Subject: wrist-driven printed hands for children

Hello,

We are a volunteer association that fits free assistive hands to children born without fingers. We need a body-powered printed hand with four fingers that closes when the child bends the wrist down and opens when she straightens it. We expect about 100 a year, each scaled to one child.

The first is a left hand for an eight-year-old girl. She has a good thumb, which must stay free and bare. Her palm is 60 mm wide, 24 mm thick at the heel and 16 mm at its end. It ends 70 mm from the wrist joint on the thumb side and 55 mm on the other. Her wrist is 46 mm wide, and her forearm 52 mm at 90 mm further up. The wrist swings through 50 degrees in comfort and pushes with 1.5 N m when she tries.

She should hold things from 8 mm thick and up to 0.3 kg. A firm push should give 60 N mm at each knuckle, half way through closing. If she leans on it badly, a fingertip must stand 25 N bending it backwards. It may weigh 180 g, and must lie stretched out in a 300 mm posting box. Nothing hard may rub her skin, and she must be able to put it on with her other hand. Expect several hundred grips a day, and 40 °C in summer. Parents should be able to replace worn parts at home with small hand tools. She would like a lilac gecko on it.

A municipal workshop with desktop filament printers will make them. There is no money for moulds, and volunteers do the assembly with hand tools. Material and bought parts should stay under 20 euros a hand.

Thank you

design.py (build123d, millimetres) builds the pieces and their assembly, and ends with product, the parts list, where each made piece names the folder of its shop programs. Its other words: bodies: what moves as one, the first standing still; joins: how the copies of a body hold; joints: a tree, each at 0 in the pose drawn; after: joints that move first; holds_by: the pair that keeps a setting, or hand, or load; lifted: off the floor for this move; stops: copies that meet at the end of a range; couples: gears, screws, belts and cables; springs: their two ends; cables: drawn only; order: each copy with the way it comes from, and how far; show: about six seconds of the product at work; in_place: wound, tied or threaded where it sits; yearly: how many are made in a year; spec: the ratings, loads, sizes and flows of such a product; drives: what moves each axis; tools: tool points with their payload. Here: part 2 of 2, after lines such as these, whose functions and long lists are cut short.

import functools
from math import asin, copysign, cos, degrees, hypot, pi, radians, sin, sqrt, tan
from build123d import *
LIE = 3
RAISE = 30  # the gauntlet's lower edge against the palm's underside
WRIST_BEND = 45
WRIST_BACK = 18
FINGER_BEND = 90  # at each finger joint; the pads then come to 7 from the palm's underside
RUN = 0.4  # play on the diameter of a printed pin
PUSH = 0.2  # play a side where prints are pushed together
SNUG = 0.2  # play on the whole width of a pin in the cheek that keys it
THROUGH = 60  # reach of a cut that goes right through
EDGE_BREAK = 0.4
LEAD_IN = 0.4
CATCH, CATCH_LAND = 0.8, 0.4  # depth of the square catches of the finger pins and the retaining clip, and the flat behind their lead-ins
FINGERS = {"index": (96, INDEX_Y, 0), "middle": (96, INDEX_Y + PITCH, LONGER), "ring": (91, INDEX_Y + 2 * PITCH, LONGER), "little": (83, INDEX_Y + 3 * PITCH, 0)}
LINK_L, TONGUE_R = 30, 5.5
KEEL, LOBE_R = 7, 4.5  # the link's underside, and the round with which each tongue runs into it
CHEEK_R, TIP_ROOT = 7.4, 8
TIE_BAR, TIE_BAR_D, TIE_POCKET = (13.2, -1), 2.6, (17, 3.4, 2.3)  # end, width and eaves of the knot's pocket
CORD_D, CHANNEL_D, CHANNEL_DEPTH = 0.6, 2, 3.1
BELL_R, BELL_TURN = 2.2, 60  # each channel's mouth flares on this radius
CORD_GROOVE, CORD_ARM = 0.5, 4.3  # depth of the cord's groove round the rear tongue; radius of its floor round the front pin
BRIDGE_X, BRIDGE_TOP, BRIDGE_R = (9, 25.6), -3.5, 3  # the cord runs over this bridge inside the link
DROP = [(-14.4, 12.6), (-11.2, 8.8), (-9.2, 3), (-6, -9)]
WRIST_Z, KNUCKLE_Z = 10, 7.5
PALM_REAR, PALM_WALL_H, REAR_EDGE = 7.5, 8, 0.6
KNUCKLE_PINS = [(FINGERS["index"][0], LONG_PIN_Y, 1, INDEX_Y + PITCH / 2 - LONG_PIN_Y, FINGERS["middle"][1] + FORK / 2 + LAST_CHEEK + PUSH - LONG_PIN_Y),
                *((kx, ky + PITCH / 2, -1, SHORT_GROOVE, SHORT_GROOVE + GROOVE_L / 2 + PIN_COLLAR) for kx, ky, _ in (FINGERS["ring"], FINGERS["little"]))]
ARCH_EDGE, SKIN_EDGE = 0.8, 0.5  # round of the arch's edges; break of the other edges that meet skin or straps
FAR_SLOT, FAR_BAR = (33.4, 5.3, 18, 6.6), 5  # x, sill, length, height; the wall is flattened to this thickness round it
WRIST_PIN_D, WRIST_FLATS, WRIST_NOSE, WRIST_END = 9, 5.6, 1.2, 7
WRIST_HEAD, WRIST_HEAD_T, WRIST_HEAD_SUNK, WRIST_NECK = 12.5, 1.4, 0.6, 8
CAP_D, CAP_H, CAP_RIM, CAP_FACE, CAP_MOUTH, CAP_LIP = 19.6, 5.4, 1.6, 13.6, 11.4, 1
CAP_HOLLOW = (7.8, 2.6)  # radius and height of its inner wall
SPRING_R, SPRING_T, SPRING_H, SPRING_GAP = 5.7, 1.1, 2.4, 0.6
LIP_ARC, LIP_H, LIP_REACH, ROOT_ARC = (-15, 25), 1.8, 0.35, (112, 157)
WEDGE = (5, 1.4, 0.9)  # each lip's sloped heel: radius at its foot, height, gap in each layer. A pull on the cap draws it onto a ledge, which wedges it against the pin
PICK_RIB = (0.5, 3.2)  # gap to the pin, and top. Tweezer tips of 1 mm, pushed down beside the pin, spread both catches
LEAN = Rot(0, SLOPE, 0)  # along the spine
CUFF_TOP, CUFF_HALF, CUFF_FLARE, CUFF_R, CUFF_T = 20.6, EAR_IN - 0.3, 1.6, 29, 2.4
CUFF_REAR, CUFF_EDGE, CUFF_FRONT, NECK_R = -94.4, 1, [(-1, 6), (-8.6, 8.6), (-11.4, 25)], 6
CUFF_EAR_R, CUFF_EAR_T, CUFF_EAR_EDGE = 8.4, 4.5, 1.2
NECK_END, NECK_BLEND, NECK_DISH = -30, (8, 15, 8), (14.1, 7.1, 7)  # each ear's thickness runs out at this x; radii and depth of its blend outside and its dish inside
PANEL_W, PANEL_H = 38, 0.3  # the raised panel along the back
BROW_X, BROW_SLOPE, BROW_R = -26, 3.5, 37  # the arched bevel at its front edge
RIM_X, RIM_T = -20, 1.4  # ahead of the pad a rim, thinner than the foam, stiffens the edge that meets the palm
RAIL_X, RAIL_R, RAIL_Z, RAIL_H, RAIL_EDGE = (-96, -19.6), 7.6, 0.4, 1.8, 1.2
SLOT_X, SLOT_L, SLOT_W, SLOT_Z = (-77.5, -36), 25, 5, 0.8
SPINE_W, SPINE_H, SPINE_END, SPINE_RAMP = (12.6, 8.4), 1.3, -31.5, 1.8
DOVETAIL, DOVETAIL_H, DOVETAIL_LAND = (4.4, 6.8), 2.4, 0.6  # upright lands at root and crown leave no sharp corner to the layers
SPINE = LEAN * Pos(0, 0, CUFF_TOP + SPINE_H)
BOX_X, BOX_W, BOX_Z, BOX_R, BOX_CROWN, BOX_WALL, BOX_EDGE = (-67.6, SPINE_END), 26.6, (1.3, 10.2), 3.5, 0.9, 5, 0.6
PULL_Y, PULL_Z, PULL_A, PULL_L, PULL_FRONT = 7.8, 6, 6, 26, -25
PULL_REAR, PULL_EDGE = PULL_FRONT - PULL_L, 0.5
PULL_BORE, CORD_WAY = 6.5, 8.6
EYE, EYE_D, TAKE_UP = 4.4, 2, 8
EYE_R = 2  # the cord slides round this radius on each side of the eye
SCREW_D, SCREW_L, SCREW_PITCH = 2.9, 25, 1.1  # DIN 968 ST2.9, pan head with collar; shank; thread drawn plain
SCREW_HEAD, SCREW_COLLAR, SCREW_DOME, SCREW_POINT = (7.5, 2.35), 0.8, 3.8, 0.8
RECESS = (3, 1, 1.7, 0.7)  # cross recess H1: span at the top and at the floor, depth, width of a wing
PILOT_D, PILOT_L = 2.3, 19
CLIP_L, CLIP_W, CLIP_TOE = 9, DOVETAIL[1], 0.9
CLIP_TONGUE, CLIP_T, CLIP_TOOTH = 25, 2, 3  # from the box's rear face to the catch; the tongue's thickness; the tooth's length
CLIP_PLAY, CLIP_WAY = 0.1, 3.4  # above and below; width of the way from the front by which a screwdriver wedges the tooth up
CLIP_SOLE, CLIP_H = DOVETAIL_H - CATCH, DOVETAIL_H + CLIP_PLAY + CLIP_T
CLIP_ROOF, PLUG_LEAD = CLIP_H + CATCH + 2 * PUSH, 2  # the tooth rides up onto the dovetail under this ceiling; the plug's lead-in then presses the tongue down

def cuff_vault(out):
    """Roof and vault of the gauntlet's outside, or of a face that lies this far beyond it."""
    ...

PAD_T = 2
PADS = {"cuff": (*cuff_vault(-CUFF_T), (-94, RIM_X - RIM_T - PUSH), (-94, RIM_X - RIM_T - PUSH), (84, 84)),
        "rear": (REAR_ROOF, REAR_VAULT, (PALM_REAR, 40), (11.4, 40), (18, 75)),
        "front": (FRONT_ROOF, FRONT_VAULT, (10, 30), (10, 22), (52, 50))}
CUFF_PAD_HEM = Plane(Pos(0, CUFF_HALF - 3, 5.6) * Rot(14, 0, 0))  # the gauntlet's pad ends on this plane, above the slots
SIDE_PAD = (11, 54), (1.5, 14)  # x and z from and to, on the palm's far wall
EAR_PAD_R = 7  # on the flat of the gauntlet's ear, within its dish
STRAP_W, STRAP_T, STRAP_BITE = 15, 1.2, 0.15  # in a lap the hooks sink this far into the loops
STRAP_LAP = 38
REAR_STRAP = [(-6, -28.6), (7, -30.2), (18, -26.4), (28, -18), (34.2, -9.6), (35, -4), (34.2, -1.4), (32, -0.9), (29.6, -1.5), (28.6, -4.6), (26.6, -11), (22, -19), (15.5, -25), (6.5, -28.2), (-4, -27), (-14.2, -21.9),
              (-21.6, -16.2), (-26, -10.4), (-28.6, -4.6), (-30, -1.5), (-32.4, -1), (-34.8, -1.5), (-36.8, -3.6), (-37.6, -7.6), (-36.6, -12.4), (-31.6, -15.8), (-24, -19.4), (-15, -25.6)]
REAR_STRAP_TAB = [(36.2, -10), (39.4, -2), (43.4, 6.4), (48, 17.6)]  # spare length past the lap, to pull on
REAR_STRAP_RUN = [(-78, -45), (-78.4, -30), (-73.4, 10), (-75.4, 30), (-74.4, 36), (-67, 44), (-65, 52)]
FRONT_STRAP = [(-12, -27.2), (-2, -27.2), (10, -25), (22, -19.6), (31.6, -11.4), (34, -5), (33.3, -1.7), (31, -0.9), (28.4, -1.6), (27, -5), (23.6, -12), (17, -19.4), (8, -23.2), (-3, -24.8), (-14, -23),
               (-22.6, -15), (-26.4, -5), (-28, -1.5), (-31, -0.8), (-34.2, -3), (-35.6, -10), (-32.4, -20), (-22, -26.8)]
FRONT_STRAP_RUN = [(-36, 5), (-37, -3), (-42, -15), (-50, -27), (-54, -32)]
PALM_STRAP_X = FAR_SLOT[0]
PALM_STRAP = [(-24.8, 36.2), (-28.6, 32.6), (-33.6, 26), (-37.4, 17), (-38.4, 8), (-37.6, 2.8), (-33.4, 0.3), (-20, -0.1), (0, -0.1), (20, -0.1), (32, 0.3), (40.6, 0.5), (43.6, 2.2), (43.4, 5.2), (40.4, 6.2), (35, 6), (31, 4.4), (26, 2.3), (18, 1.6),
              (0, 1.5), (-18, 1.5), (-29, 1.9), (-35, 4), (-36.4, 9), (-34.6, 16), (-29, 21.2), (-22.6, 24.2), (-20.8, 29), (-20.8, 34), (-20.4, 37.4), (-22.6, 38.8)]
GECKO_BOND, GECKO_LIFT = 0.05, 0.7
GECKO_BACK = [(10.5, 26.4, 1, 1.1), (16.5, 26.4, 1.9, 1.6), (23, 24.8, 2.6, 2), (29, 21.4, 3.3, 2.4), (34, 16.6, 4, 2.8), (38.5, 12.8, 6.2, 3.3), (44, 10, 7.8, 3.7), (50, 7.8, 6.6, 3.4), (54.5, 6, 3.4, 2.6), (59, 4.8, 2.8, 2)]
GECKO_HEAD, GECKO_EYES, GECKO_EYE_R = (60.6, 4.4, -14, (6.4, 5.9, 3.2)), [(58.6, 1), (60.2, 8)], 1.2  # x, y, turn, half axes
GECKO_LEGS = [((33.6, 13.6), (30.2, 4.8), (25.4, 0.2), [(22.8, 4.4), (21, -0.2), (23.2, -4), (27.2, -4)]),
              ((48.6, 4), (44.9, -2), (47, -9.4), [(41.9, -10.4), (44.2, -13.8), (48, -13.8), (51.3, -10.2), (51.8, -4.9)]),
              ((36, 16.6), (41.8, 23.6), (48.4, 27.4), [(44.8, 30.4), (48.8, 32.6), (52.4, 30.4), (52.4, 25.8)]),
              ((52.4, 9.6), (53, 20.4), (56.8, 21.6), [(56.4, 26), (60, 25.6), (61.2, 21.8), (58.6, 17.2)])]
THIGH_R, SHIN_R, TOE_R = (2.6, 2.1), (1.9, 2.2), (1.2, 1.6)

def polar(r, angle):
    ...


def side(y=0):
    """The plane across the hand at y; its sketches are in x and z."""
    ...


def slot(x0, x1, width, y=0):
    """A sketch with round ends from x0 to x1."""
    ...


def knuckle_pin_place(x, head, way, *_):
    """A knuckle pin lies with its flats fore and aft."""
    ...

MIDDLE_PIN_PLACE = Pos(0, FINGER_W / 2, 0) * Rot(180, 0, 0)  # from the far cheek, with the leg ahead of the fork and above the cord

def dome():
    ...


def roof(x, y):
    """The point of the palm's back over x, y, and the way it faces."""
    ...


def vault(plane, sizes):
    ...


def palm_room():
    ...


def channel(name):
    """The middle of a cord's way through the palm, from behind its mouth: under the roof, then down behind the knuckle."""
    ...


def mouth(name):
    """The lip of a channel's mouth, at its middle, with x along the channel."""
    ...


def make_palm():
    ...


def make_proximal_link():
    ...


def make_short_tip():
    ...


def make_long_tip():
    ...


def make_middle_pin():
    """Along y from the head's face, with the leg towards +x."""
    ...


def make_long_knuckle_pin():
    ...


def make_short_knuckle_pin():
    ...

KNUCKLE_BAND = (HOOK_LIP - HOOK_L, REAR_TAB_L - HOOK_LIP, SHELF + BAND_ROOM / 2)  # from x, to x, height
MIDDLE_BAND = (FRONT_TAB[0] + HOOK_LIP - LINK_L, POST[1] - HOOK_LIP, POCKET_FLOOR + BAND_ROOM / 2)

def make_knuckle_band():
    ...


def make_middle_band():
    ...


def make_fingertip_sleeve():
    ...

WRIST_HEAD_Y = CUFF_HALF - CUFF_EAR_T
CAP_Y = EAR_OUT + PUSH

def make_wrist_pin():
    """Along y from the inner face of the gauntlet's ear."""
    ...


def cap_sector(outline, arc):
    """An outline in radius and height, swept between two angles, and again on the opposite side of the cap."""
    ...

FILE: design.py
def make_wrist_cap():
    (hollow, wall), (foot, rise, gap), (pick, rib_top) = CAP_HOLLOW, WEDGE, PICK_RIB
    r, outside, floor, sunk = WRIST_PIN_D / 2, SPRING_R + SPRING_T, CAP_H - CAP_LIP, hollow + 0.5
    pilot, rib, ledge = r + SNUG / 2, r + pick, foot + gap
    with BuildPart() as cap:
        with BuildSketch(Plane.XZ):
            with BuildLine():
                Polyline((CAP_FACE / 2, CAP_H), (CAP_MOUTH / 2, CAP_H), (CAP_MOUTH / 2, floor), (hollow, wall), (hollow, 0), (CAP_D / 2 - EDGE_BREAK, 0), (CAP_D / 2, EDGE_BREAK), (CAP_D / 2, CAP_RIM))
                TangentArc((CAP_D / 2, CAP_RIM), (CAP_FACE / 2, CAP_H), tangent=(0, 1))
            make_face()
        revolve(axis=Axis.Z)
        # keys, which bear on the whole of both flats, and the catches' roots, which centre the cap on the pin's round
        with BuildSketch():
            Circle(SPRING_R - SPRING_GAP)
            Rectangle(CAP_D, WRIST_FLATS + SNUG, mode=Mode.SUBTRACT)
            Rectangle(WRIST_FLATS + 1, CAP_D, mode=Mode.INTERSECT)
        extrude(amount=SPRING_H)
        add(cap_sector([(pilot + LEAD_IN, 0), (sunk, 0), (sunk, wall), (outside, rib_top + LEAD_IN), (pilot, rib_top + LEAD_IN), (pilot, LEAD_IN)], ROOT_ARC))
        # spring arms, their lips with heel and rib, and the ledges under the heels
        add(cap_sector([(SPRING_R, 0), (outside, 0), (outside, SPRING_H), (SPRING_R, SPRING_H)], (LIP_ARC[1], ROOT_ARC[0])))
        add(cap_sector([(r - LIP_REACH, 0), (foot, 0), (outside, rise), (outside, SPRING_H), (rib + 1.1, rib_top), (rib + LEAD_IN, rib_top), (rib, rib_top - 2 * LEAD_IN), (rib, LIP_H), (r - LIP_REACH, LIP_H)], LIP_ARC))
        add(cap_sector([(ledge, 0), (sunk, 0), (sunk, rise * (sunk - ledge) / (outside - foot))], (ROOT_ARC[1] - 180, LIP_ARC[1] - degrees(SPRING_GAP / ledge))))
    return cap.part


# ---------------------------------------------------------------- gauntlet and tensioner

def dovetail(play):
    root, crown = (width / 2 + play for width in DOVETAIL)
    with BuildSketch() as sketch:
        Polygon((0, 0), (root, 0), (root, DOVETAIL_LAND - play / 2), (crown, DOVETAIL_H - DOVETAIL_LAND - play / 2), (crown, DOVETAIL_H + play), (0, DOVETAIL_H + play), align=None)
        mirror(about=Plane.YZ)
    return sketch.sketch


def wrist_key(d, play):
    """The room round a wrist pin's head or shank."""
    with BuildSketch() as sketch:
        Circle(d / 2 + play)
        Rectangle(2 * d, WRIST_FLATS + 2 * play, mode=Mode.INTERSECT)
    return sketch.sketch


def cuff_body(out):
    """The gauntlet's outside, or a face this far beyond it, with its rounded rear edge."""
    rear = Plane(LEAN * Plane.YZ.offset(CUFF_REAR).location)
    with BuildPart() as part:
        add(vault(*cuff_vault(out)))
        split(bisect_by=rear)
        fillet(part.faces().sort_by(Axis(rear.origin, rear.z_dir))[0].edges().sort_by(Axis.Z)[1:], CUFF_EDGE)
    return part.part


def make_gauntlet():
    low, spine = RAIL_Z - RAIL_R, Plane(SPINE)
    with BuildPart() as hollow:
        add(vault(*cuff_vault(-CUFF_T)))
        # the front rim, with a bevel towards the pad
        rim = Plane(LEAN * Plane.YZ.offset(RIM_X).location)
        split(bisect_by=rim, keep=Keep.BOTTOM)
        chamfer(hollow.faces().sort_by(Axis(rim.origin, rim.z_dir))[-1].edges().sort_by(Axis.Z)[1:], RIM_T + PUSH)
        add(vault(*cuff_vault(-CUFF_T - RIM_T)))
        # the wall thickens inwards to each ear
        with BuildSketch():
            Polygon((-2 * THROUGH, 0), (CUFF_EAR_R, 0), (CUFF_EAR_R, WRIST_HEAD_Y), (-CUFF_EAR_R, WRIST_HEAD_Y), (NECK_END, CUFF_HALF), (NECK_END, THROUGH), (-2 * THROUGH, THROUGH), align=None)
            mirror(about=Plane.XZ)
        extrude(amount=THROUGH, both=True, mode=Mode.INTERSECT)
    with BuildPart() as rail:
        with BuildSketch(side()):
            add(slot(*RAIL_X, 2 * RAIL_R, RAIL_Z))
        extrude(amount=THROUGH)
        add(vault(*cuff_vault(RAIL_H)), mode=Mode.INTERSECT)
        flanks = [f for f in rail.faces() if abs(f.normal_at().Y) < 0.01]
        fillet([e for f in flanks for e in f.edges() if all(v.Y < -20 for v in e.vertices())], RAIL_EDGE)
        mirror(about=Plane.XZ)
    with BuildPart() as panel:
        add(cuff_body(PANEL_H))
        Box(4 * THROUGH, PANEL_W, 2 * THROUGH, mode=Mode.INTERSECT)
    with BuildPart() as brow:
        with BuildSketch(Plane(LEAN * Pos(BROW_X, 0, CUFF_TOP + PANEL_H) * Rot(0, BROW_SLOPE, 0) * Plane.YZ.location)):
            Rectangle(PANEL_W + 2, 2 * CUFF_TOP)
            with Locations((0, -BROW_R)):
                Circle(BROW_R, mode=Mode.SUBTRACT)
        extrude(amount=-BROW_X, both=True)
    with BuildPart() as cuff:
        add(cuff_body(0))
        add(panel.part)
        for way in (-1, 1):
            with Locations(Plane((0, way * CUFF_HALF, 0), z_dir=(0, -way, 0))):
                Cone(*NECK_BLEND, align=(Align.CENTER, Align.CENTER, Align.MIN))
        with BuildSketch(side()) as outline:
            Polygon((RAIL_X[0], low), (CUFF_FRONT[0][0], low), *CUFF_FRONT, (CUFF_FRONT[-1][0], THROUGH), (RAIL_X[0], THROUGH), align=None)
            fillet(outline.vertices().sort_by_distance((RAIL_X[0], low))[0], RAIL_R)
            fillet(outline.vertices().sort_by_distance(CUFF_FRONT[1])[0], NECK_R)
        extrude(amount=THROUGH, both=True, mode=Mode.INTERSECT)
        add(rail.part)
        add(hollow.part, mode=Mode.SUBTRACT)
        split(bisect_by=Plane(LEAN * Plane.YZ.offset(CUFF_REAR).location))
        lining = [face for face in cuff.faces() if hollow.part.shell().distance_to(face.center()) < 0.01]
        chamfer([e for face in lining for e in face.edges() if sum(e in other.edges() for other in lining) == 1 and e.center().X < CUFF_FRONT[0][0] - 1], SKIN_EDGE)
        add(brow.part, mode=Mode.SUBTRACT)
        # the wrist's stop: a flat that lands on the palm's rear face
        split(bisect_by=Plane(Rot(0, -RAISE - WRIST_BACK, 0) * Plane.YZ.offset(PALM_REAR).location), keep=Keep.BOTTOM)
        # spine and dovetail
        for z, width, rear in ((-0.5 - SPINE_H, SPINE_W[0] + 1.6, CUFF_REAR + CUFF_EDGE / 2), (0, SPINE_W[1], CUFF_REAR + CUFF_EDGE + SPINE_RAMP)):
            with BuildSketch(spine.offset(z)):
                with Locations((rear, 0)):
                    Rectangle(SPINE_END - rear, width, align=(Align.MIN, Align.CENTER))
        loft()
        with BuildSketch(Plane(SPINE * Plane.YZ.offset(BOX_X[0] + BOX_WALL).location)):
            add(dovetail(0))
        extrude(amount=BOX_X[1] - BOX_X[0] - BOX_WALL)
        # notch for the retaining clip's tooth
        with Locations(SPINE * Pos(BOX_X[0] + CLIP_TONGUE - PUSH, 0, CLIP_SOLE - CLIP_PLAY)):
            Box(CLIP_TOOTH + 2 * PUSH, SPINE_W[0], DOVETAIL_H, align=(Align.MIN, Align.CENTER, Align.MIN), mode=Mode.SUBTRACT)
        for way in (-1, 1):
            # ear, rounded and dished towards the wrist, with the sunk seat of the pin's head
            ear = Plane((0, way * WRIST_HEAD_Y, 0), (1, 0, 0), (0, way, 0))
            with BuildPart(ear):
                Cylinder(CUFF_EAR_R, CUFF_EAR_T, align=(Align.CENTER, Align.CENTER, Align.MIN))
                fillet(edges().filter_by(GeomType.CIRCLE).sort_by(Axis(ear.origin, ear.z_dir))[0], CUFF_EAR_EDGE)
            with Locations(ear):
                Cone(*NECK_DISH, align=(Align.CENTER, Align.CENTER, Align.MAX), mode=Mode.SUBTRACT)
            for d, deep in ((WRIST_HEAD, WRIST_HEAD_SUNK + WRIST_HEAD_T), (WRIST_PIN_D, CUFF_EAR_T + 1)):
                with BuildSketch(ear):
                    add(wrist_key(d, PUSH))
                extrude(amount=deep, mode=Mode.SUBTRACT)
            for out in (-0.1, EDGE_BREAK + 0.1):
                with BuildSketch(ear.offset(EDGE_BREAK - out)):
                    add(wrist_key(WRIST_HEAD, PUSH + out))
            loft(mode=Mode.SUBTRACT)
        split(bisect_by=Plane.XY.offset(low))
        with BuildSketch(side()):
            with Locations(*[(x, SLOT_Z) for x in SLOT_X]):
                SlotOverall(SLOT_L, SLOT_W)
        slots = extrude(amount=THROUGH, both=True, mode=Mode.SUBTRACT)
        chamfer([e for e in cuff.edges() if slots.distance_to(e @ 0.5) < 0.01 and abs((e % 0.5).Y) < 0.9], SKIN_EDGE)
    return cuff.part


def make_tensioner_box():
    with BuildPart() as box:
        with BuildSketch(Plane.YZ.offset(BOX_X[0])) as end:
            with BuildLine():
                ThreePointArc((-BOX_W / 2, BOX_Z[1]), (0, BOX_Z[1] + BOX_CROWN), (BOX_W / 2, BOX_Z[1]))
                Polyline((BOX_W / 2, BOX_Z[1]), (BOX_W / 2, BOX_Z[0]), (SPINE_W[0] / 2, BOX_Z[0]), (SPINE_W[1] / 2, 0), (-SPINE_W[1] / 2, 0), (-SPINE_W[0] / 2, BOX_Z[0]), (-BOX_W / 2, BOX_Z[0]), (-BOX_W / 2, BOX_Z[1]))
            make_face()
            fillet([v for v in end.vertices() if abs(v.X) > BOX_W / 2 - 0.1], BOX_R)
        extrude(amount=BOX_X[1] - BOX_X[0])
        chamfer([e for e in box.faces().sort_by(Axis.X)[0].edges() if e.center().Z > BOX_Z[0] - 0.01], BOX_EDGE)
        with BuildSketch(Plane.YZ.offset(BOX_X[0] + BOX_WALL)):
            add(dovetail(PUSH))
        extrude(amount=THROUGH, mode=Mode.SUBTRACT)
        # for the retaining clip: the slot in the rear wall, the room in which its tongue lifts, and the way to its tooth
        for x0, x1, width, top in ((0, BOX_WALL, CLIP_W + 2 * PUSH, CLIP_ROOF), (BOX_WALL, CLIP_TONGUE + CLIP_TOOTH + 2 * PUSH, CLIP_W + 2 * PUSH, CLIP_ROOF), (CLIP_TONGUE, THROUGH, CLIP_WAY, CLIP_H)):
            floor = DOVETAIL_H if x0 else CLIP_SOLE - CLIP_PLAY
            with Locations((BOX_X[0] + x0, 0, floor)):
                Box(x1 - x0, width, top - floor, align=(Align.MIN, Align.CENTER, Align.MIN), mode=Mode.SUBTRACT)
        with BuildSketch(Plane.YZ.offset(PULL_REAR - TAKE_UP)):
            with Locations((-PULL_Y, PULL_Z), (PULL_Y, PULL_Z)):
                RectangleRounded(PULL_BORE, PULL_BORE, PULL_EDGE)
        extrude(amount=THROUGH, mode=Mode.SUBTRACT)
        # ways for the cord beside each pin
        with BuildSketch(Plane.YZ.offset(PULL_FRONT - EYE - TAKE_UP - EYE_D)):
            with Locations((-PULL_Y, PULL_Z), (PULL_Y, PULL_Z)):
                SlotOverall(CORD_WAY, EYE_D)
        extrude(amount=THROUGH, mode=Mode.SUBTRACT)
        with BuildSketch(Plane.YZ.offset(BOX_X[0])):
            with Locations((-PULL_Y, PULL_Z), (PULL_Y, PULL_Z)):
                Circle((SCREW_D + RUN) / 2)
        extrude(amount=THROUGH, mode=Mode.SUBTRACT)
    return box.part


def make_tension_pin():
    with BuildPart() as pin:
        Box(PULL_L, PULL_A, PULL_A, align=(Align.MIN, Align.CENTER, Align.CENTER))
        chamfer(pin.edges(), PULL_EDGE)
        with BuildSketch(Plane.YZ):
            Circle(PILOT_D / 2)
        extrude(amount=PILOT_L, mode=Mode.SUBTRACT)
        with BuildSketch():
            with Locations((PULL_L - EYE - EYE_D / 2, 0)):
                Rectangle(EYE_D + EYE_R, 2 * PULL_A, align=(Align.MIN, Align.CENTER))
            with Locations((PULL_L - EYE + EYE_D / 2, 0)):
                RectangleRounded(PULL_L, PULL_A, EYE_R, align=(Align.MIN, Align.CENTER), mode=Mode.SUBTRACT)
        extrude(amount=EYE_D / 2, both=True, mode=Mode.SUBTRACT)
    return pin.part


def make_tension_screw():
    (d, h), (span, floor, deep, wing) = SCREW_HEAD, RECESS
    foot = (sqrt(SCREW_DOME ** 2 - (SCREW_DOME - h + SCREW_COLLAR) ** 2), SCREW_COLLAR)
    with BuildPart() as screw:
        with BuildSketch(Plane.XZ):
            with BuildLine():
                Polyline((0, h), (0, -SCREW_L), (SCREW_POINT / 2, -SCREW_L), (SCREW_D / 2, 0.8 * SCREW_D - SCREW_L), (SCREW_D / 2, 0), (d / 2, 0), (d / 2, SCREW_COLLAR), foot)
                RadiusArc(foot, (0, h), -SCREW_DOME)
            make_face()
        revolve(axis=Axis.Z)
        for plane in (Plane.XZ, Plane.YZ):
            with BuildSketch(plane):
                Polygon((-floor / 2, h - deep), (floor / 2, h - deep), (span / 2, h), (-span / 2, h), align=None)
            extrude(amount=wing / 2, both=True, mode=Mode.SUBTRACT)
    return screw.part


def make_retaining_clip():
    """From the foot of the box's rear face: the ramp behind it, and ahead of it plug, tongue and tooth."""
    under, plug, top, end = CLIP_H - CLIP_T, BOX_WALL - PUSH, CLIP_ROOF - CLIP_PLAY, CLIP_TONGUE + CLIP_TOOTH
    with BuildPart() as clip:
        with BuildSketch(side()):
            with BuildLine():
                TangentArc((0, CLIP_H), (-CLIP_L, CLIP_TOE), tangent=(-1, 0))
                Polyline((-CLIP_L, CLIP_TOE), (-CLIP_L, 0), (0, 0), (0, CLIP_SOLE), (plug - CATCH, CLIP_SOLE), (plug, under), (CLIP_TONGUE, under), (CLIP_TONGUE, CLIP_SOLE),
                         (CLIP_TONGUE + 2 * CATCH_LAND, CLIP_SOLE), (end, under + LEAD_IN), (end, CLIP_H - LEAD_IN), (end - LEAD_IN, CLIP_H), (plug + PLUG_LEAD, CLIP_H), (plug, top), (0, top), (0, CLIP_H))
            make_face()
        extrude(amount=CLIP_W / 2, both=True)
    return clip.part


# ---------------------------------------------------------------- soft goods and ornament

def pad_folds(name):
    """The lines, in the roof's plane, along which a pad leaves the flat for the near and the far shoulder."""
    _, (xs, near, far, r), near_ends, far_ends, _ = PADS[name]
    folds = []
    for wall, ends, way in ((near, near_ends, 1), (far, far_ends, -1)):
        lean = (wall[1] - wall[0]) / (xs[1] - xs[0])
        folds.append([Vector(x, wall[0] + lean * (x - xs[0]) + way * r * hypot(1, lean)) for x in ends])
    return folds


def pad(name):
    plane, (*_, r), *_, angles = PADS[name]
    near, far = pad_folds(name)
    with BuildPart() as part:
        with BuildSketch(plane):
            Polygon(*[(p.X, p.Y) for p in (*near, *far[::-1])], align=None)
        extrude(amount=-PAD_T)
        for (a, b), angle in zip((near, far[::-1]), angles):
            a, b = plane.from_local_coords(a), plane.from_local_coords(b)
            edge = part.faces().sort_by_distance((a + b) / 2 - plane.z_dir * PAD_T / 2)[0]
            revolve(edge, Axis(a - plane.z_dir * r, b - a), angle)
    return part.part


def make_gauntlet_pad():
    with BuildPart() as part:
        add(pad("cuff"))
        split(bisect_by=Plane.XZ, keep=Keep.BOTTOM)
        split(bisect_by=CUFF_PAD_HEM)
        mirror(about=Plane.XZ)
    return part.part


def make_rear_palm_pad():
    return pad("rear")


def make_front_palm_pad():
    return pad("front")


def make_side_palm_pad():
    """Lines the palm's lower wall on the little finger's side, with a notch for the strap."""
    (x0, x1), (z0, z1) = SIDE_PAD
    with BuildPart() as part:
        with Locations((x0, 0, z0)):
            Box(x1 - x0, THROUGH, z1 - z0, align=(Align.MIN, Align.MIN, Align.MIN))
        add(palm_room(), mode=Mode.INTERSECT)
        add(Pos(0, -PAD_T, 0) * palm_room(), mode=Mode.SUBTRACT)
        with Locations((FAR_SLOT[0], 0, 0)):
            Box(FAR_SLOT[2], 2 * THROUGH, 2 * (FAR_SLOT[1] + 4 * STRAP_T), mode=Mode.SUBTRACT)
    return part.part


def make_ear_pad():
    """A disc that covers the face of the gauntlet's ear and the pin's sunk head; z points to the wrist."""
    with BuildPart() as part:
        Cylinder(EAR_PAD_R, PAD_T, align=(Align.CENTER, Align.CENTER, Align.MIN))
    return part.part


def limb(a, b, radii):
    """A tapered rod with ball ends between two places on the roof."""
    a, b = (on_roof(*p) for p in (a, b))
    with BuildPart() as part:
        plane = Plane(a, b - a, (b - a).cross(Vector(0, 0, 1)))
        with BuildSketch(plane):
            length, (r0, r1) = (b - a).length, radii
            with Locations((length, 0)):
                Circle(r1)
            Circle(r0)
            waist = min(radii) - 0.1
            Polygon((0, -waist), (length, -waist), (length, waist if r1 > r0 else r1 - 0.1), (0, r0 - 0.1), align=None)
            split(bisect_by=Plane.XZ, keep=Keep.BOTTOM)
        revolve(axis=Axis(a, b - a))
    return part.part


def on_roof(x, y, lift=GECKO_LIFT):
    point, normal = roof(x, y)
    return point + normal * lift


def make_gecko():
    with BuildPart() as head:
        Sphere(1, rotation=(0, 90, 0))
        scale(by=GECKO_HEAD[3])
    with BuildPart() as gecko:
        spine = [on_roof(x, y) for x, y, *_ in GECKO_BACK]
        for k, (x, y, half, high) in enumerate(GECKO_BACK):
            ahead = spine[min(k + 1, len(spine) - 1)] - spine[max(k - 1, 0)]
            with BuildSketch(Plane(spine[k], -roof(x, y)[1].cross(ahead).cross(ahead), ahead)):
                Ellipse(high, half)
        loft()
        with Locations(spine[0]):
            Sphere(GECKO_BACK[0][3] + 0.2)
        x, y, turn, axes = GECKO_HEAD
        ahead = on_roof(x + polar(1, turn)[0], y + polar(1, turn)[1]) - on_roof(x, y)
        add(Plane(on_roof(x, y), ahead, ahead.cross(roof(x, y)[1].cross(ahead))).location * head.part)
        with Locations(*[on_roof(x, y, axes[2] - GECKO_EYE_R * 0.7) for x, y in GECKO_EYES]):
            Sphere(GECKO_EYE_R)
        for hip, knee, foot, toes in GECKO_LEGS:
            add(limb(hip, knee, THIGH_R))
            add(limb(knee, foot, SHIN_R))
            for toe in toes:
                add(limb(foot, toe, TOE_R))
        add(Pos(0, 0, GECKO_BOND) * dome(), mode=Mode.SUBTRACT)
    return gecko.part

def strap(course, tab=(), run=None, seen=None):
    """Tape along a course in y and z, on over its own start, and out to a tab. run: the line, on the plane seen, that its middle wanders along."""
    beside = lambda line, t, gap: line @ t + (line % t).cross(Vector(0, 0, gap))
    turn = Edge.make_spline(course)
    lap = [beside(turn, STRAP_LAP * k / 8 / turn.length, STRAP_T - STRAP_BITE) for k in range(9)]
    middle = Edge.make_spline([*course, *lap, *tab])
    with BuildPart() as tape:
        with BuildSketch(Plane.YZ):
            for half in (0, 1):
                with BuildLine():
                    hooks, loops = (Spline(*[beside(middle, (half + k / 90) / 2, way * STRAP_T / 2) for k in range(91)]) for way in (-1, 1))
                    Line(hooks @ 0, loops @ 0)
                    Line(hooks @ 1, loops @ 1)
                make_face()
        extrude(amount=2 * THROUGH if run else STRAP_W / 2, both=True)
        if run:
            with BuildSketch(seen):
                with BuildLine():
                    rear, front = (Spline(*[(x + way * STRAP_W / 2, v) for x, v in run]) for way in (-1, 1))
                    Line(rear @ 0, front @ 0)
                    Line(rear @ 1, front @ 1)
                make_face()
            extrude(amount=THROUGH, both=True, mode=Mode.INTERSECT)
    return tape.part


def make_rear_strap():
    return strap(REAR_STRAP, REAR_STRAP_TAB, REAR_STRAP_RUN, Plane.XY)


def make_front_strap():
    return strap(FRONT_STRAP, (), FRONT_STRAP_RUN, Plane.XZ)


def make_palm_strap():
    return strap(PALM_STRAP)


# ---------------------------------------------------------------- assembly

WRIST = Pos(0, 0, WRIST_Z) * Rot(0, -LIE, 0)
PALM = WRIST * Pos(0, 0, -WRIST_Z)
FOREARM = WRIST * Rot(0, RAISE, 0)
TOP = FOREARM * SPINE
KNUCKLE = {name: PALM * Pos(kx, ky, KNUCKLE_Z) for name, (kx, ky, _) in FINGERS.items()}
MIDDLE = {name: place * Pos(LINK_L, 0, 0) for name, place in KNUCKLE.items()}
FLIP = Rot(0, 0, 180)

if __name__ == "__main__":
    link, short_tip, long_tip, sleeve = make_proximal_link(), make_short_tip(), make_long_tip(), make_fingertip_sleeve()
    middle_pin, short_pin, wrist_pin, cap = make_middle_pin(), make_short_knuckle_pin(), make_wrist_pin(), make_wrist_cap()
    ear_pad = make_ear_pad()
    knuckle_band, middle_band, tension_pin, screw = make_knuckle_band(), make_middle_band(), make_tension_pin(), make_tension_screw()
    assembly = Compound(children=[
        FOREARM * make_gauntlet(),  # Gauntlet-1
        FOREARM * make_gauntlet_pad(),  # Gauntlet pad-1
        FOREARM * make_rear_strap(),  # Rear strap-1
        FOREARM * make_front_strap(),  # Front strap-1
        TOP * make_tensioner_box(),  # Tensioner box-1
        TOP * Pos(BOX_X[0], 0, 0) * make_retaining_clip(),  # Retaining clip-1
        *[TOP * Pos(PULL_REAR, y, PULL_Z) * tension_pin for y in (-PULL_Y, PULL_Y)],  # Tension pin
        *[TOP * Pos(BOX_X[0], y, PULL_Z) * Rot(0, -90, 0) * screw for y in (-PULL_Y, PULL_Y)],  # Tension screw
        *[FOREARM * turn * Pos(0, WRIST_HEAD_Y, 0) * wrist_pin for turn in (FLIP, Rot())],  # Wrist pin
        *[FOREARM * turn * Pos(0, CAP_Y, 0) * Rot(-90, 0, 0) * cap for turn in (FLIP, Rot())],  # Wrist cap
        *[FOREARM * turn * Pos(0, WRIST_HEAD_Y, 0) * Rot(90, 0, 0) * ear_pad for turn in (FLIP, Rot())],  # Ear pad
        PALM * make_palm(),  # Palm-1
        PALM * make_gecko(),  # Gecko-1
        PALM * make_rear_palm_pad(),  # Rear palm pad-1
        PALM * make_front_palm_pad(),  # Front palm pad-1
        PALM * make_side_palm_pad(),  # Side palm pad-1
        PALM * Pos(PALM_STRAP_X, 0, 0) * make_palm_strap(),  # Palm strap-1
        PALM * knuckle_pin_place(*KNUCKLE_PINS[0]) * make_long_knuckle_pin(),  # Long knuckle pin-1
        *[PALM * knuckle_pin_place(*pin) * short_pin for pin in KNUCKLE_PINS[1:]],  # Short knuckle pin
        *[place * link for place in KNUCKLE.values()],  # Proximal link
        *[MIDDLE[name] * short_tip for name in ("index", "little")],  # Short tip
        *[MIDDLE[name] * long_tip for name in ("middle", "ring")],  # Long tip
        *[place * MIDDLE_PIN_PLACE * middle_pin for place in MIDDLE.values()],  # Middle pin
        *[MIDDLE[name] * Pos(TIP_ROOT + longer, 0, 0) * sleeve for name, (*_, longer) in FINGERS.items()],  # Fingertip sleeve
        *[place * Pos(KNUCKLE_BAND[0], 0, KNUCKLE_BAND[2]) * Rot(0, 90, 0) * knuckle_band for place in KNUCKLE.values()],  # Knuckle band
        *[place * Pos(MIDDLE_BAND[0], 0, MIDDLE_BAND[2]) * Rot(0, 90, 0) * middle_band for place in MIDDLE.values()],  # Middle band
    ])


def spot(place, *point):
    return [round(v, 3) for v in (place * Pos(*point)).position]


def heading(place, *way):
    return [round(v, 4) for v in ((place * Pos(*way)).position - place.position).normalized()]


def cord_run(name, puller, y, beside):
    """One run of a cord: from its knot in a fingertip to the eye of the tension pin at y, which it enters on the side given."""
    r, way = CORD_D / 2 + 0.05, channel(name)
    (bx, bz), loop = TIE_BAR, 3.1 * CORD_D
    steps = [(f"{name} tip", MIDDLE[name], point, towards) for point, towards in (((bx, 0, bz + loop), (1, 0, 0)), ((bx + loop, 0, bz), (0, 0, -1)), ((bx + 0.4, 0, bz - loop), (-1, 0, -0.3)))]
    # under the front pin, over the bridge, and round the rear tongue's lobe
    lobe = Vector(0, LOBE_R - KEEL) + Vector(polar(LOBE_R - CORD_GROOVE + r, 215))
    steps += [(f"{name} link", KNUCKLE[name], (x, 0, z), (cos(radians(turn)), 0, sin(radians(turn)))) for x, z, turn in (
        (LINK_L, -CORD_ARM - r, 180), (BRIDGE_X[1] - BRIDGE_R, BRIDGE_TOP + r, 180), (BRIDGE_X[0] + BRIDGE_R, BRIDGE_TOP + r, 180), (0, CORD_GROOVE - KEEL - r, 180), (lobe.X, lobe.Y, 125))]
    # back through the channel, from its bend behind the knuckle to the lip of its mouth
    bend = way.param_at_point(Vector(*FINGERS[name][:2], KNUCKLE_Z) + Vector(DROP[1][0], 0, DROP[1][1]))
    steps += [("palm", PALM, way @ (bend * k / 10), -(way % (bend * k / 10))) for k in (10, 9, 8, 6, 4, 2)]
    lip = PALM * mouth(name).location
    out, deep = polar(BELL_R + r, BELL_TURN)
    throat, eye = CHANNEL_D / 2 - 0.1 - r, PULL_FRONT - EYE + EYE_D / 2
    leaves, enters = (-0.2, 0, throat + BELL_R + r - out - 0.1), (eye + EYE_R, y + beside * (PULL_A / 2 + r), PULL_Z - r)
    span = lambda place: (place.inverse() * TOP * Pos(*enters)).position - (place.inverse() * lip * Pos(*leaves)).position
    steps += [("palm", lip, (deep, 0, throat), (-1, 0, 0)), ("palm", lip, leaves, span(lip))]
    steps += [(puller, TOP, enters, span(TOP)), (puller, TOP, (eye - r, y + beside * (PULL_A / 2 - EYE_R), PULL_Z), (0, -beside, 0))]
    return [[body, spot(place, *point), heading(place, *towards)] for body, place, point, towards in steps]


def cord(near, far, puller, y):
    back = [[body, point, [-v for v in towards]] for body, point, towards in cord_run(far, puller, y, 1)[::-1]]
    return {"d": CORD_D, "finish": "#e8c53a plastic", "through": cord_run(near, puller, y, -1) + back}


GREEN = "#0c8f4f plastic"
made = lambda name, finish=GREEN, material="PLA": {"folder": name.lower().replace(" ", "_"), "material": material, "finish": finish}
NUMBER = {name: k for k, name in enumerate(FINGERS, 1)}
TIP = {"index": "Short tip-1", "middle": "Long tip-1", "ring": "Long tip-2", "little": "Short tip-2"}
LINK = {name: f"Proximal link-{k}" for name, k in NUMBER.items()}
PULLERS, SCREW_TURN = {1: -PULL_Y, 2: PULL_Y}, round(360 * TAKE_UP / SCREW_PITCH)
ACROSS, AHEAD, UP = [0, 1, 0], heading(PALM, 1, 0, 0), heading(PALM, 0, 0, 1)
FORWARD, BACKWARD = heading(TOP, 1, 0, 0), heading(TOP, -1, 0, 0)
# The retaining clip rides in with its tooth on the dovetail, and is pressed down where its plug enters the box
CLIP_PATH = [[round(length * v, 3) for v in way] for way, length in ((BACKWARD, BOX_WALL + PLUG_LEAD), (heading(TOP, 0, 0, 1), CATCH + CLIP_PLAY), (BACKWARD, CLIP_TONGUE + CLIP_TOOTH))]

product = {
    "name": "Wrist-driven printed hand",
    "yearly": 100,
    "pieces": {
        **{name: made(name) for name in ("Palm", "Gauntlet", "Tensioner box", "Retaining clip", "Tension pin", "Wrist pin", "Wrist cap", "Long knuckle pin", "Short knuckle pin", "Middle pin", "Short tip", "Long tip")},
        "Gecko": made("Gecko", "#b78fd6 plastic"),
        "Proximal link": made("Proximal link", "#c4776a plastic"),
        **{name: made(name, "#5cc79b foam", "foam") for name in ("Gauntlet pad", "Rear palm pad", "Front palm pad", "Side palm pad", "Ear pad")},
        **{name: {"bought": f"back-to-back hook-and-loop tape 15 mm, {name.lower()} length", "material": "fabric", "finish": "black fabric", "grams": 1.5} for name in ("Rear strap", "Front strap", "Palm strap")},
        "Tension screw": {"bought": f"tapping screw DIN 968 ST{SCREW_D} x {SCREW_L}, pan head with collar, cross recess H1", "material": "steel", "finish": "zinc steel",
                          "threads": [{"male": True, "d": SCREW_D, "pitch": -SCREW_PITCH, "from": [0, 0, 0], "to": [0, 0, -SCREW_L]}]},
        "Fingertip sleeve": {"bought": "gel fingertip grip, size 3", "material": "TPE", "finish": "#d0382c rubber", "grams": 2},
        "Knuckle band": {"bought": "orthodontic elastic 3/16 inch, 4.5 oz", "material": "rubber NR", "finish": "#d9c3a5 rubber", "grams": 0.1},
        "Middle band": {"bought": "orthodontic elastic 1/4 inch, 6.5 oz", "material": "rubber NR", "finish": "#d9c3a5 rubber", "grams": 0.1},
    },
    "bodies": {
        "forearm": ["Gauntlet-1"],
        "palm": ["Palm-1", "Gecko-1", "Rear palm pad-1", "Front palm pad-1", "Side palm pad-1", "Palm strap-1", "Long knuckle pin-1", "Short knuckle pin-1", "Short knuckle pin-2", *[f"Knuckle band-{k}" for k in NUMBER.values()]],
        **{f"{name} link": [LINK[name]] for name in FINGERS},
        **{f"{name} tip": [TIP[name], f"Middle pin-{k}", f"Fingertip sleeve-{k}", f"Middle band-{k}"] for name, k in NUMBER.items()},
        **{f"screw {k}": [f"Tension screw-{k}"] for k in PULLERS},
        **{f"puller {k}": [f"Tension pin-{k}"] for k in PULLERS},
    },
    "joins": [
        ["Gauntlet pad-1", "Gauntlet-1", "glue"], ["Rear palm pad-1", "Palm-1", "glue"], ["Front palm pad-1", "Palm-1", "glue"], ["Side palm pad-1", "Palm-1", "glue"], *[[f"Ear pad-{k}", "Gauntlet-1", "glue"] for k in (1, 2)], ["Gecko-1", "Palm-1", "glue"],
        # Each strap is wound round both its bars and holds on itself by its lap
        ["Rear strap-1", "Gauntlet-1", "tie"], ["Front strap-1", "Gauntlet-1", "tie"], ["Palm strap-1", "Palm-1", "tie"],
        ["Retaining clip-1", "Gauntlet-1", "snap"],
        *[[f"Wrist cap-{k}", f"Wrist pin-{k}", "snap"] for k in (1, 2)],
        *[[pin, "Palm-1", "snap"] for pin in ("Long knuckle pin-1", "Short knuckle pin-1", "Short knuckle pin-2")],
        *[[f"Middle pin-{k}", TIP[name], "snap"] for name, k in NUMBER.items()],
        # The sleeves are stretched over the tips, and drawn at that size
        *[[f"Fingertip sleeve-{k}", TIP[name], "press"] for name, k in NUMBER.items()],
    ],
    "joints": [
        # The range is the working travel, in which the cords are taut; they end it when the fingers are shut.
        # With slack cords and straight fingers the wrist lifts WRIST_BACK past 0, until the gauntlet's flat lies on the palm's rear face
        {"name": "wrist", "type": "hinge", "on": "forearm", "moves": "palm", "at": spot(WRIST, 0, 0, 0), "axis": ACROSS, "range": [0, WRIST_BEND], "holds_by": "hand", "lifted": True},
        *[{"name": f"{name} knuckle", "type": "hinge", "on": "palm", "moves": f"{name} link", "at": spot(KNUCKLE[name], 0, 0, 0), "axis": ACROSS, "range": [0, FINGER_BEND]} for name in FINGERS],
        *[{"name": f"{name} middle joint", "type": "hinge", "on": f"{name} link", "moves": f"{name} tip", "at": spot(MIDDLE[name], 0, 0, 0), "axis": ACROSS, "range": [0, FINGER_BEND]} for name in FINGERS],
        *[{"name": f"tension screw {k}", "type": "screw", "pitch": SCREW_PITCH, "on": f"puller {k}", "moves": f"screw {k}", "at": spot(TOP, BOX_X[0], y, PULL_Z), "axis": FORWARD, "range": [0, SCREW_TURN], "after": {f"take-up {k}": -TAKE_UP}} for k, y in PULLERS.items()],
        *[{"name": f"take-up {k}", "type": "slide", "on": "forearm", "moves": f"puller {k}", "at": spot(TOP, PULL_REAR, y, PULL_Z), "axis": FORWARD, "range": [-TAKE_UP, 0], "holds_by": "load"} for k, y in PULLERS.items()],
    ],
    "couples": [
        # 45 degrees of wrist draw 19 mm of cord, and a finger takes 18.6. The ratio is the mean: the knuckle shuts first, and a finger that meets the object leaves its share to its neighbour
        *[{"follows": f"{name} {joint}", "drive": "wrist", "ratio": FINGER_BEND / WRIST_BEND, "cable": True} for name in FINGERS for joint in ("knuckle", "middle joint")],
    ],
    "stops": [
        {"joint": "wrist", "at": -WRIST_BACK, "between": ["Palm-1", "Gauntlet-1"]},
        *[{"joint": f"{name} knuckle", "at": at, "between": [LINK[name], "Palm-1"]} for name in FINGERS for at in (0, FINGER_BEND)],
        *[{"joint": f"{name} middle joint", "at": at, "between": [TIP[name], LINK[name]]} for name in FINGERS for at in (0, FINGER_BEND)],
        *[{"joint": f"take-up {k}", "at": -TAKE_UP, "between": [f"Tension pin-{k}", "Tensioner box-1"]} for k in PULLERS],
        *[{"joint": f"take-up {k}", "at": 0, "between": [f"Tension screw-{k}", "Tensioner box-1"]} for k in PULLERS],
    ],
    # The bands pull 1.5 N at the knuckle and 2.2 N at the middle joint. Bent, they lie over the joint's round and don't run straight
    "springs": [
        *[{"copy": f"Knuckle band-{k}", "from": ["palm", spot(KNUCKLE[name], KNUCKLE_BAND[0], 0, KNUCKLE_BAND[2])], "to": [f"{name} link", spot(KNUCKLE[name], KNUCKLE_BAND[1], 0, KNUCKLE_BAND[2])]} for name, k in NUMBER.items()],
        *[{"copy": f"Middle band-{k}", "from": [f"{name} link", spot(MIDDLE[name], MIDDLE_BAND[0], 0, MIDDLE_BAND[2])], "to": [f"{name} tip", spot(MIDDLE[name], MIDDLE_BAND[1], 0, MIDDLE_BAND[2])]} for name, k in NUMBER.items()],
    ],
    # There is no electric supply: the wearer's wrist drives all eight finger joints through two braided cords of 355 N.
    # Each end is knotted round its tie bar, and each cord slides in its pin's eye. The knots aren't drawn
    "cables": [cord("index", "middle", "puller 1", -PULL_Y), cord("ring", "little", "puller 2", PULL_Y)],
    "order": [
        {"put": ["Palm-1"]},
        {"put": ["Rear palm pad-1", "Front palm pad-1", "Side palm pad-1"], "from": heading(PALM, 0, 0, -1), "travel": 40},
        *[step for name, k in NUMBER.items() for step in [{"group": name, "steps": [
            {"put": [LINK[name]]}, {"put": [TIP[name]], "from": AHEAD, "travel": 25}, {"put": [f"Middle pin-{k}"], "from": ACROSS, "travel": 20}]}]],
        {"put": ["@ring"], "from": AHEAD, "travel": 25},
        {"put": ["Short knuckle pin-1"], "from": ACROSS, "travel": 40},
        {"put": ["@little"], "from": AHEAD, "travel": 25},
        {"put": ["Short knuckle pin-2"], "from": ACROSS, "travel": 25},
        {"put": ["@middle"], "from": AHEAD, "travel": 25},
        {"put": ["@index"], "from": AHEAD, "travel": 25},
        {"put": ["Long knuckle pin-1"], "from": [0, -1, 0], "travel": 45},
        {"group": "cuff", "steps": [
            {"put": ["Gauntlet-1"]},
            {"put": ["Tensioner box-1"], "from": BACKWARD, "travel": 70},
            {"put": ["Retaining clip-1"], "path": CLIP_PATH},
            {"put": ["Tension pin-1", "Tension pin-2"], "from": FORWARD, "travel": 30},
            {"put": ["Tension screw-1", "Tension screw-2"], "from": BACKWARD, "travel": 30},
            {"put": ["Gauntlet pad-1"], "from": heading(TOP, 0, 0, -1), "travel": 45}]},
        {"put": ["@cuff"], "from": heading(FOREARM, -1, 0, 0), "travel": 30},
        {"put": ["Wrist pin-1"], "from": ACROSS, "travel": 22},
        {"put": ["Wrist pin-2"], "from": [0, -1, 0], "travel": 22},
        {"put": ["Wrist cap-1"], "from": [0, -1, 0], "travel": 12},
        {"put": ["Wrist cap-2"], "from": ACROSS, "travel": 12},
        {"put": ["Ear pad-1"], "from": ACROSS, "travel": 20},
        {"put": ["Ear pad-2"], "from": [0, -1, 0], "travel": 20},
        {"put": [f"Knuckle band-{k}" for k in NUMBER.values()], "in_place": "opened"},
        {"put": [f"Middle band-{k}" for k in NUMBER.values()], "in_place": "opened"},
        # the cords are threaded and tied here, before the sleeves cover their knots
        *[{"put": [f"Fingertip sleeve-{k}"], "from": AHEAD, "travel": 40} for k in NUMBER.values()],
        {"put": ["Rear strap-1", "Front strap-1", "Palm strap-1"], "in_place": "threaded"},
        {"put": ["Gecko-1"], "from": UP, "travel": 20},
    ],
    "drives": [],  # body-powered: no motor, servo or cylinder
    "tools": [{"on": "Palm-1", "at": spot(PALM, 85, 6, -15), "payload_kg": 0.3}],
    "show": [{"move": {"wrist": WRIST_BEND}, "seconds": 1.8}, {"move": {"wrist": 0}, "seconds": 1.4}, {"move": {"wrist": 30}, "seconds": 1.4}, {"move": {"wrist": 0}, "seconds": 1.4}],
    "spec": {
        "grams": 160,
        "size": [265, None, None],
        # N mm a finger at mid stroke, estimated: 1.5 N m at the wrist pulls each run with 15 N; three quarters of that arrive on a 6.7 arm, less 15 N mm for the band
        "work": [{"drive": "wrist", "by": "hand", "out": "index knuckle", "travel": FINGER_BEND, "newtons": 60}],
        "loads": [{"on": TIP["middle"], "newtons": 25, "way": UP, "at": spot(MIDDLE["middle"], 36, 0, -12)}],
    },
}
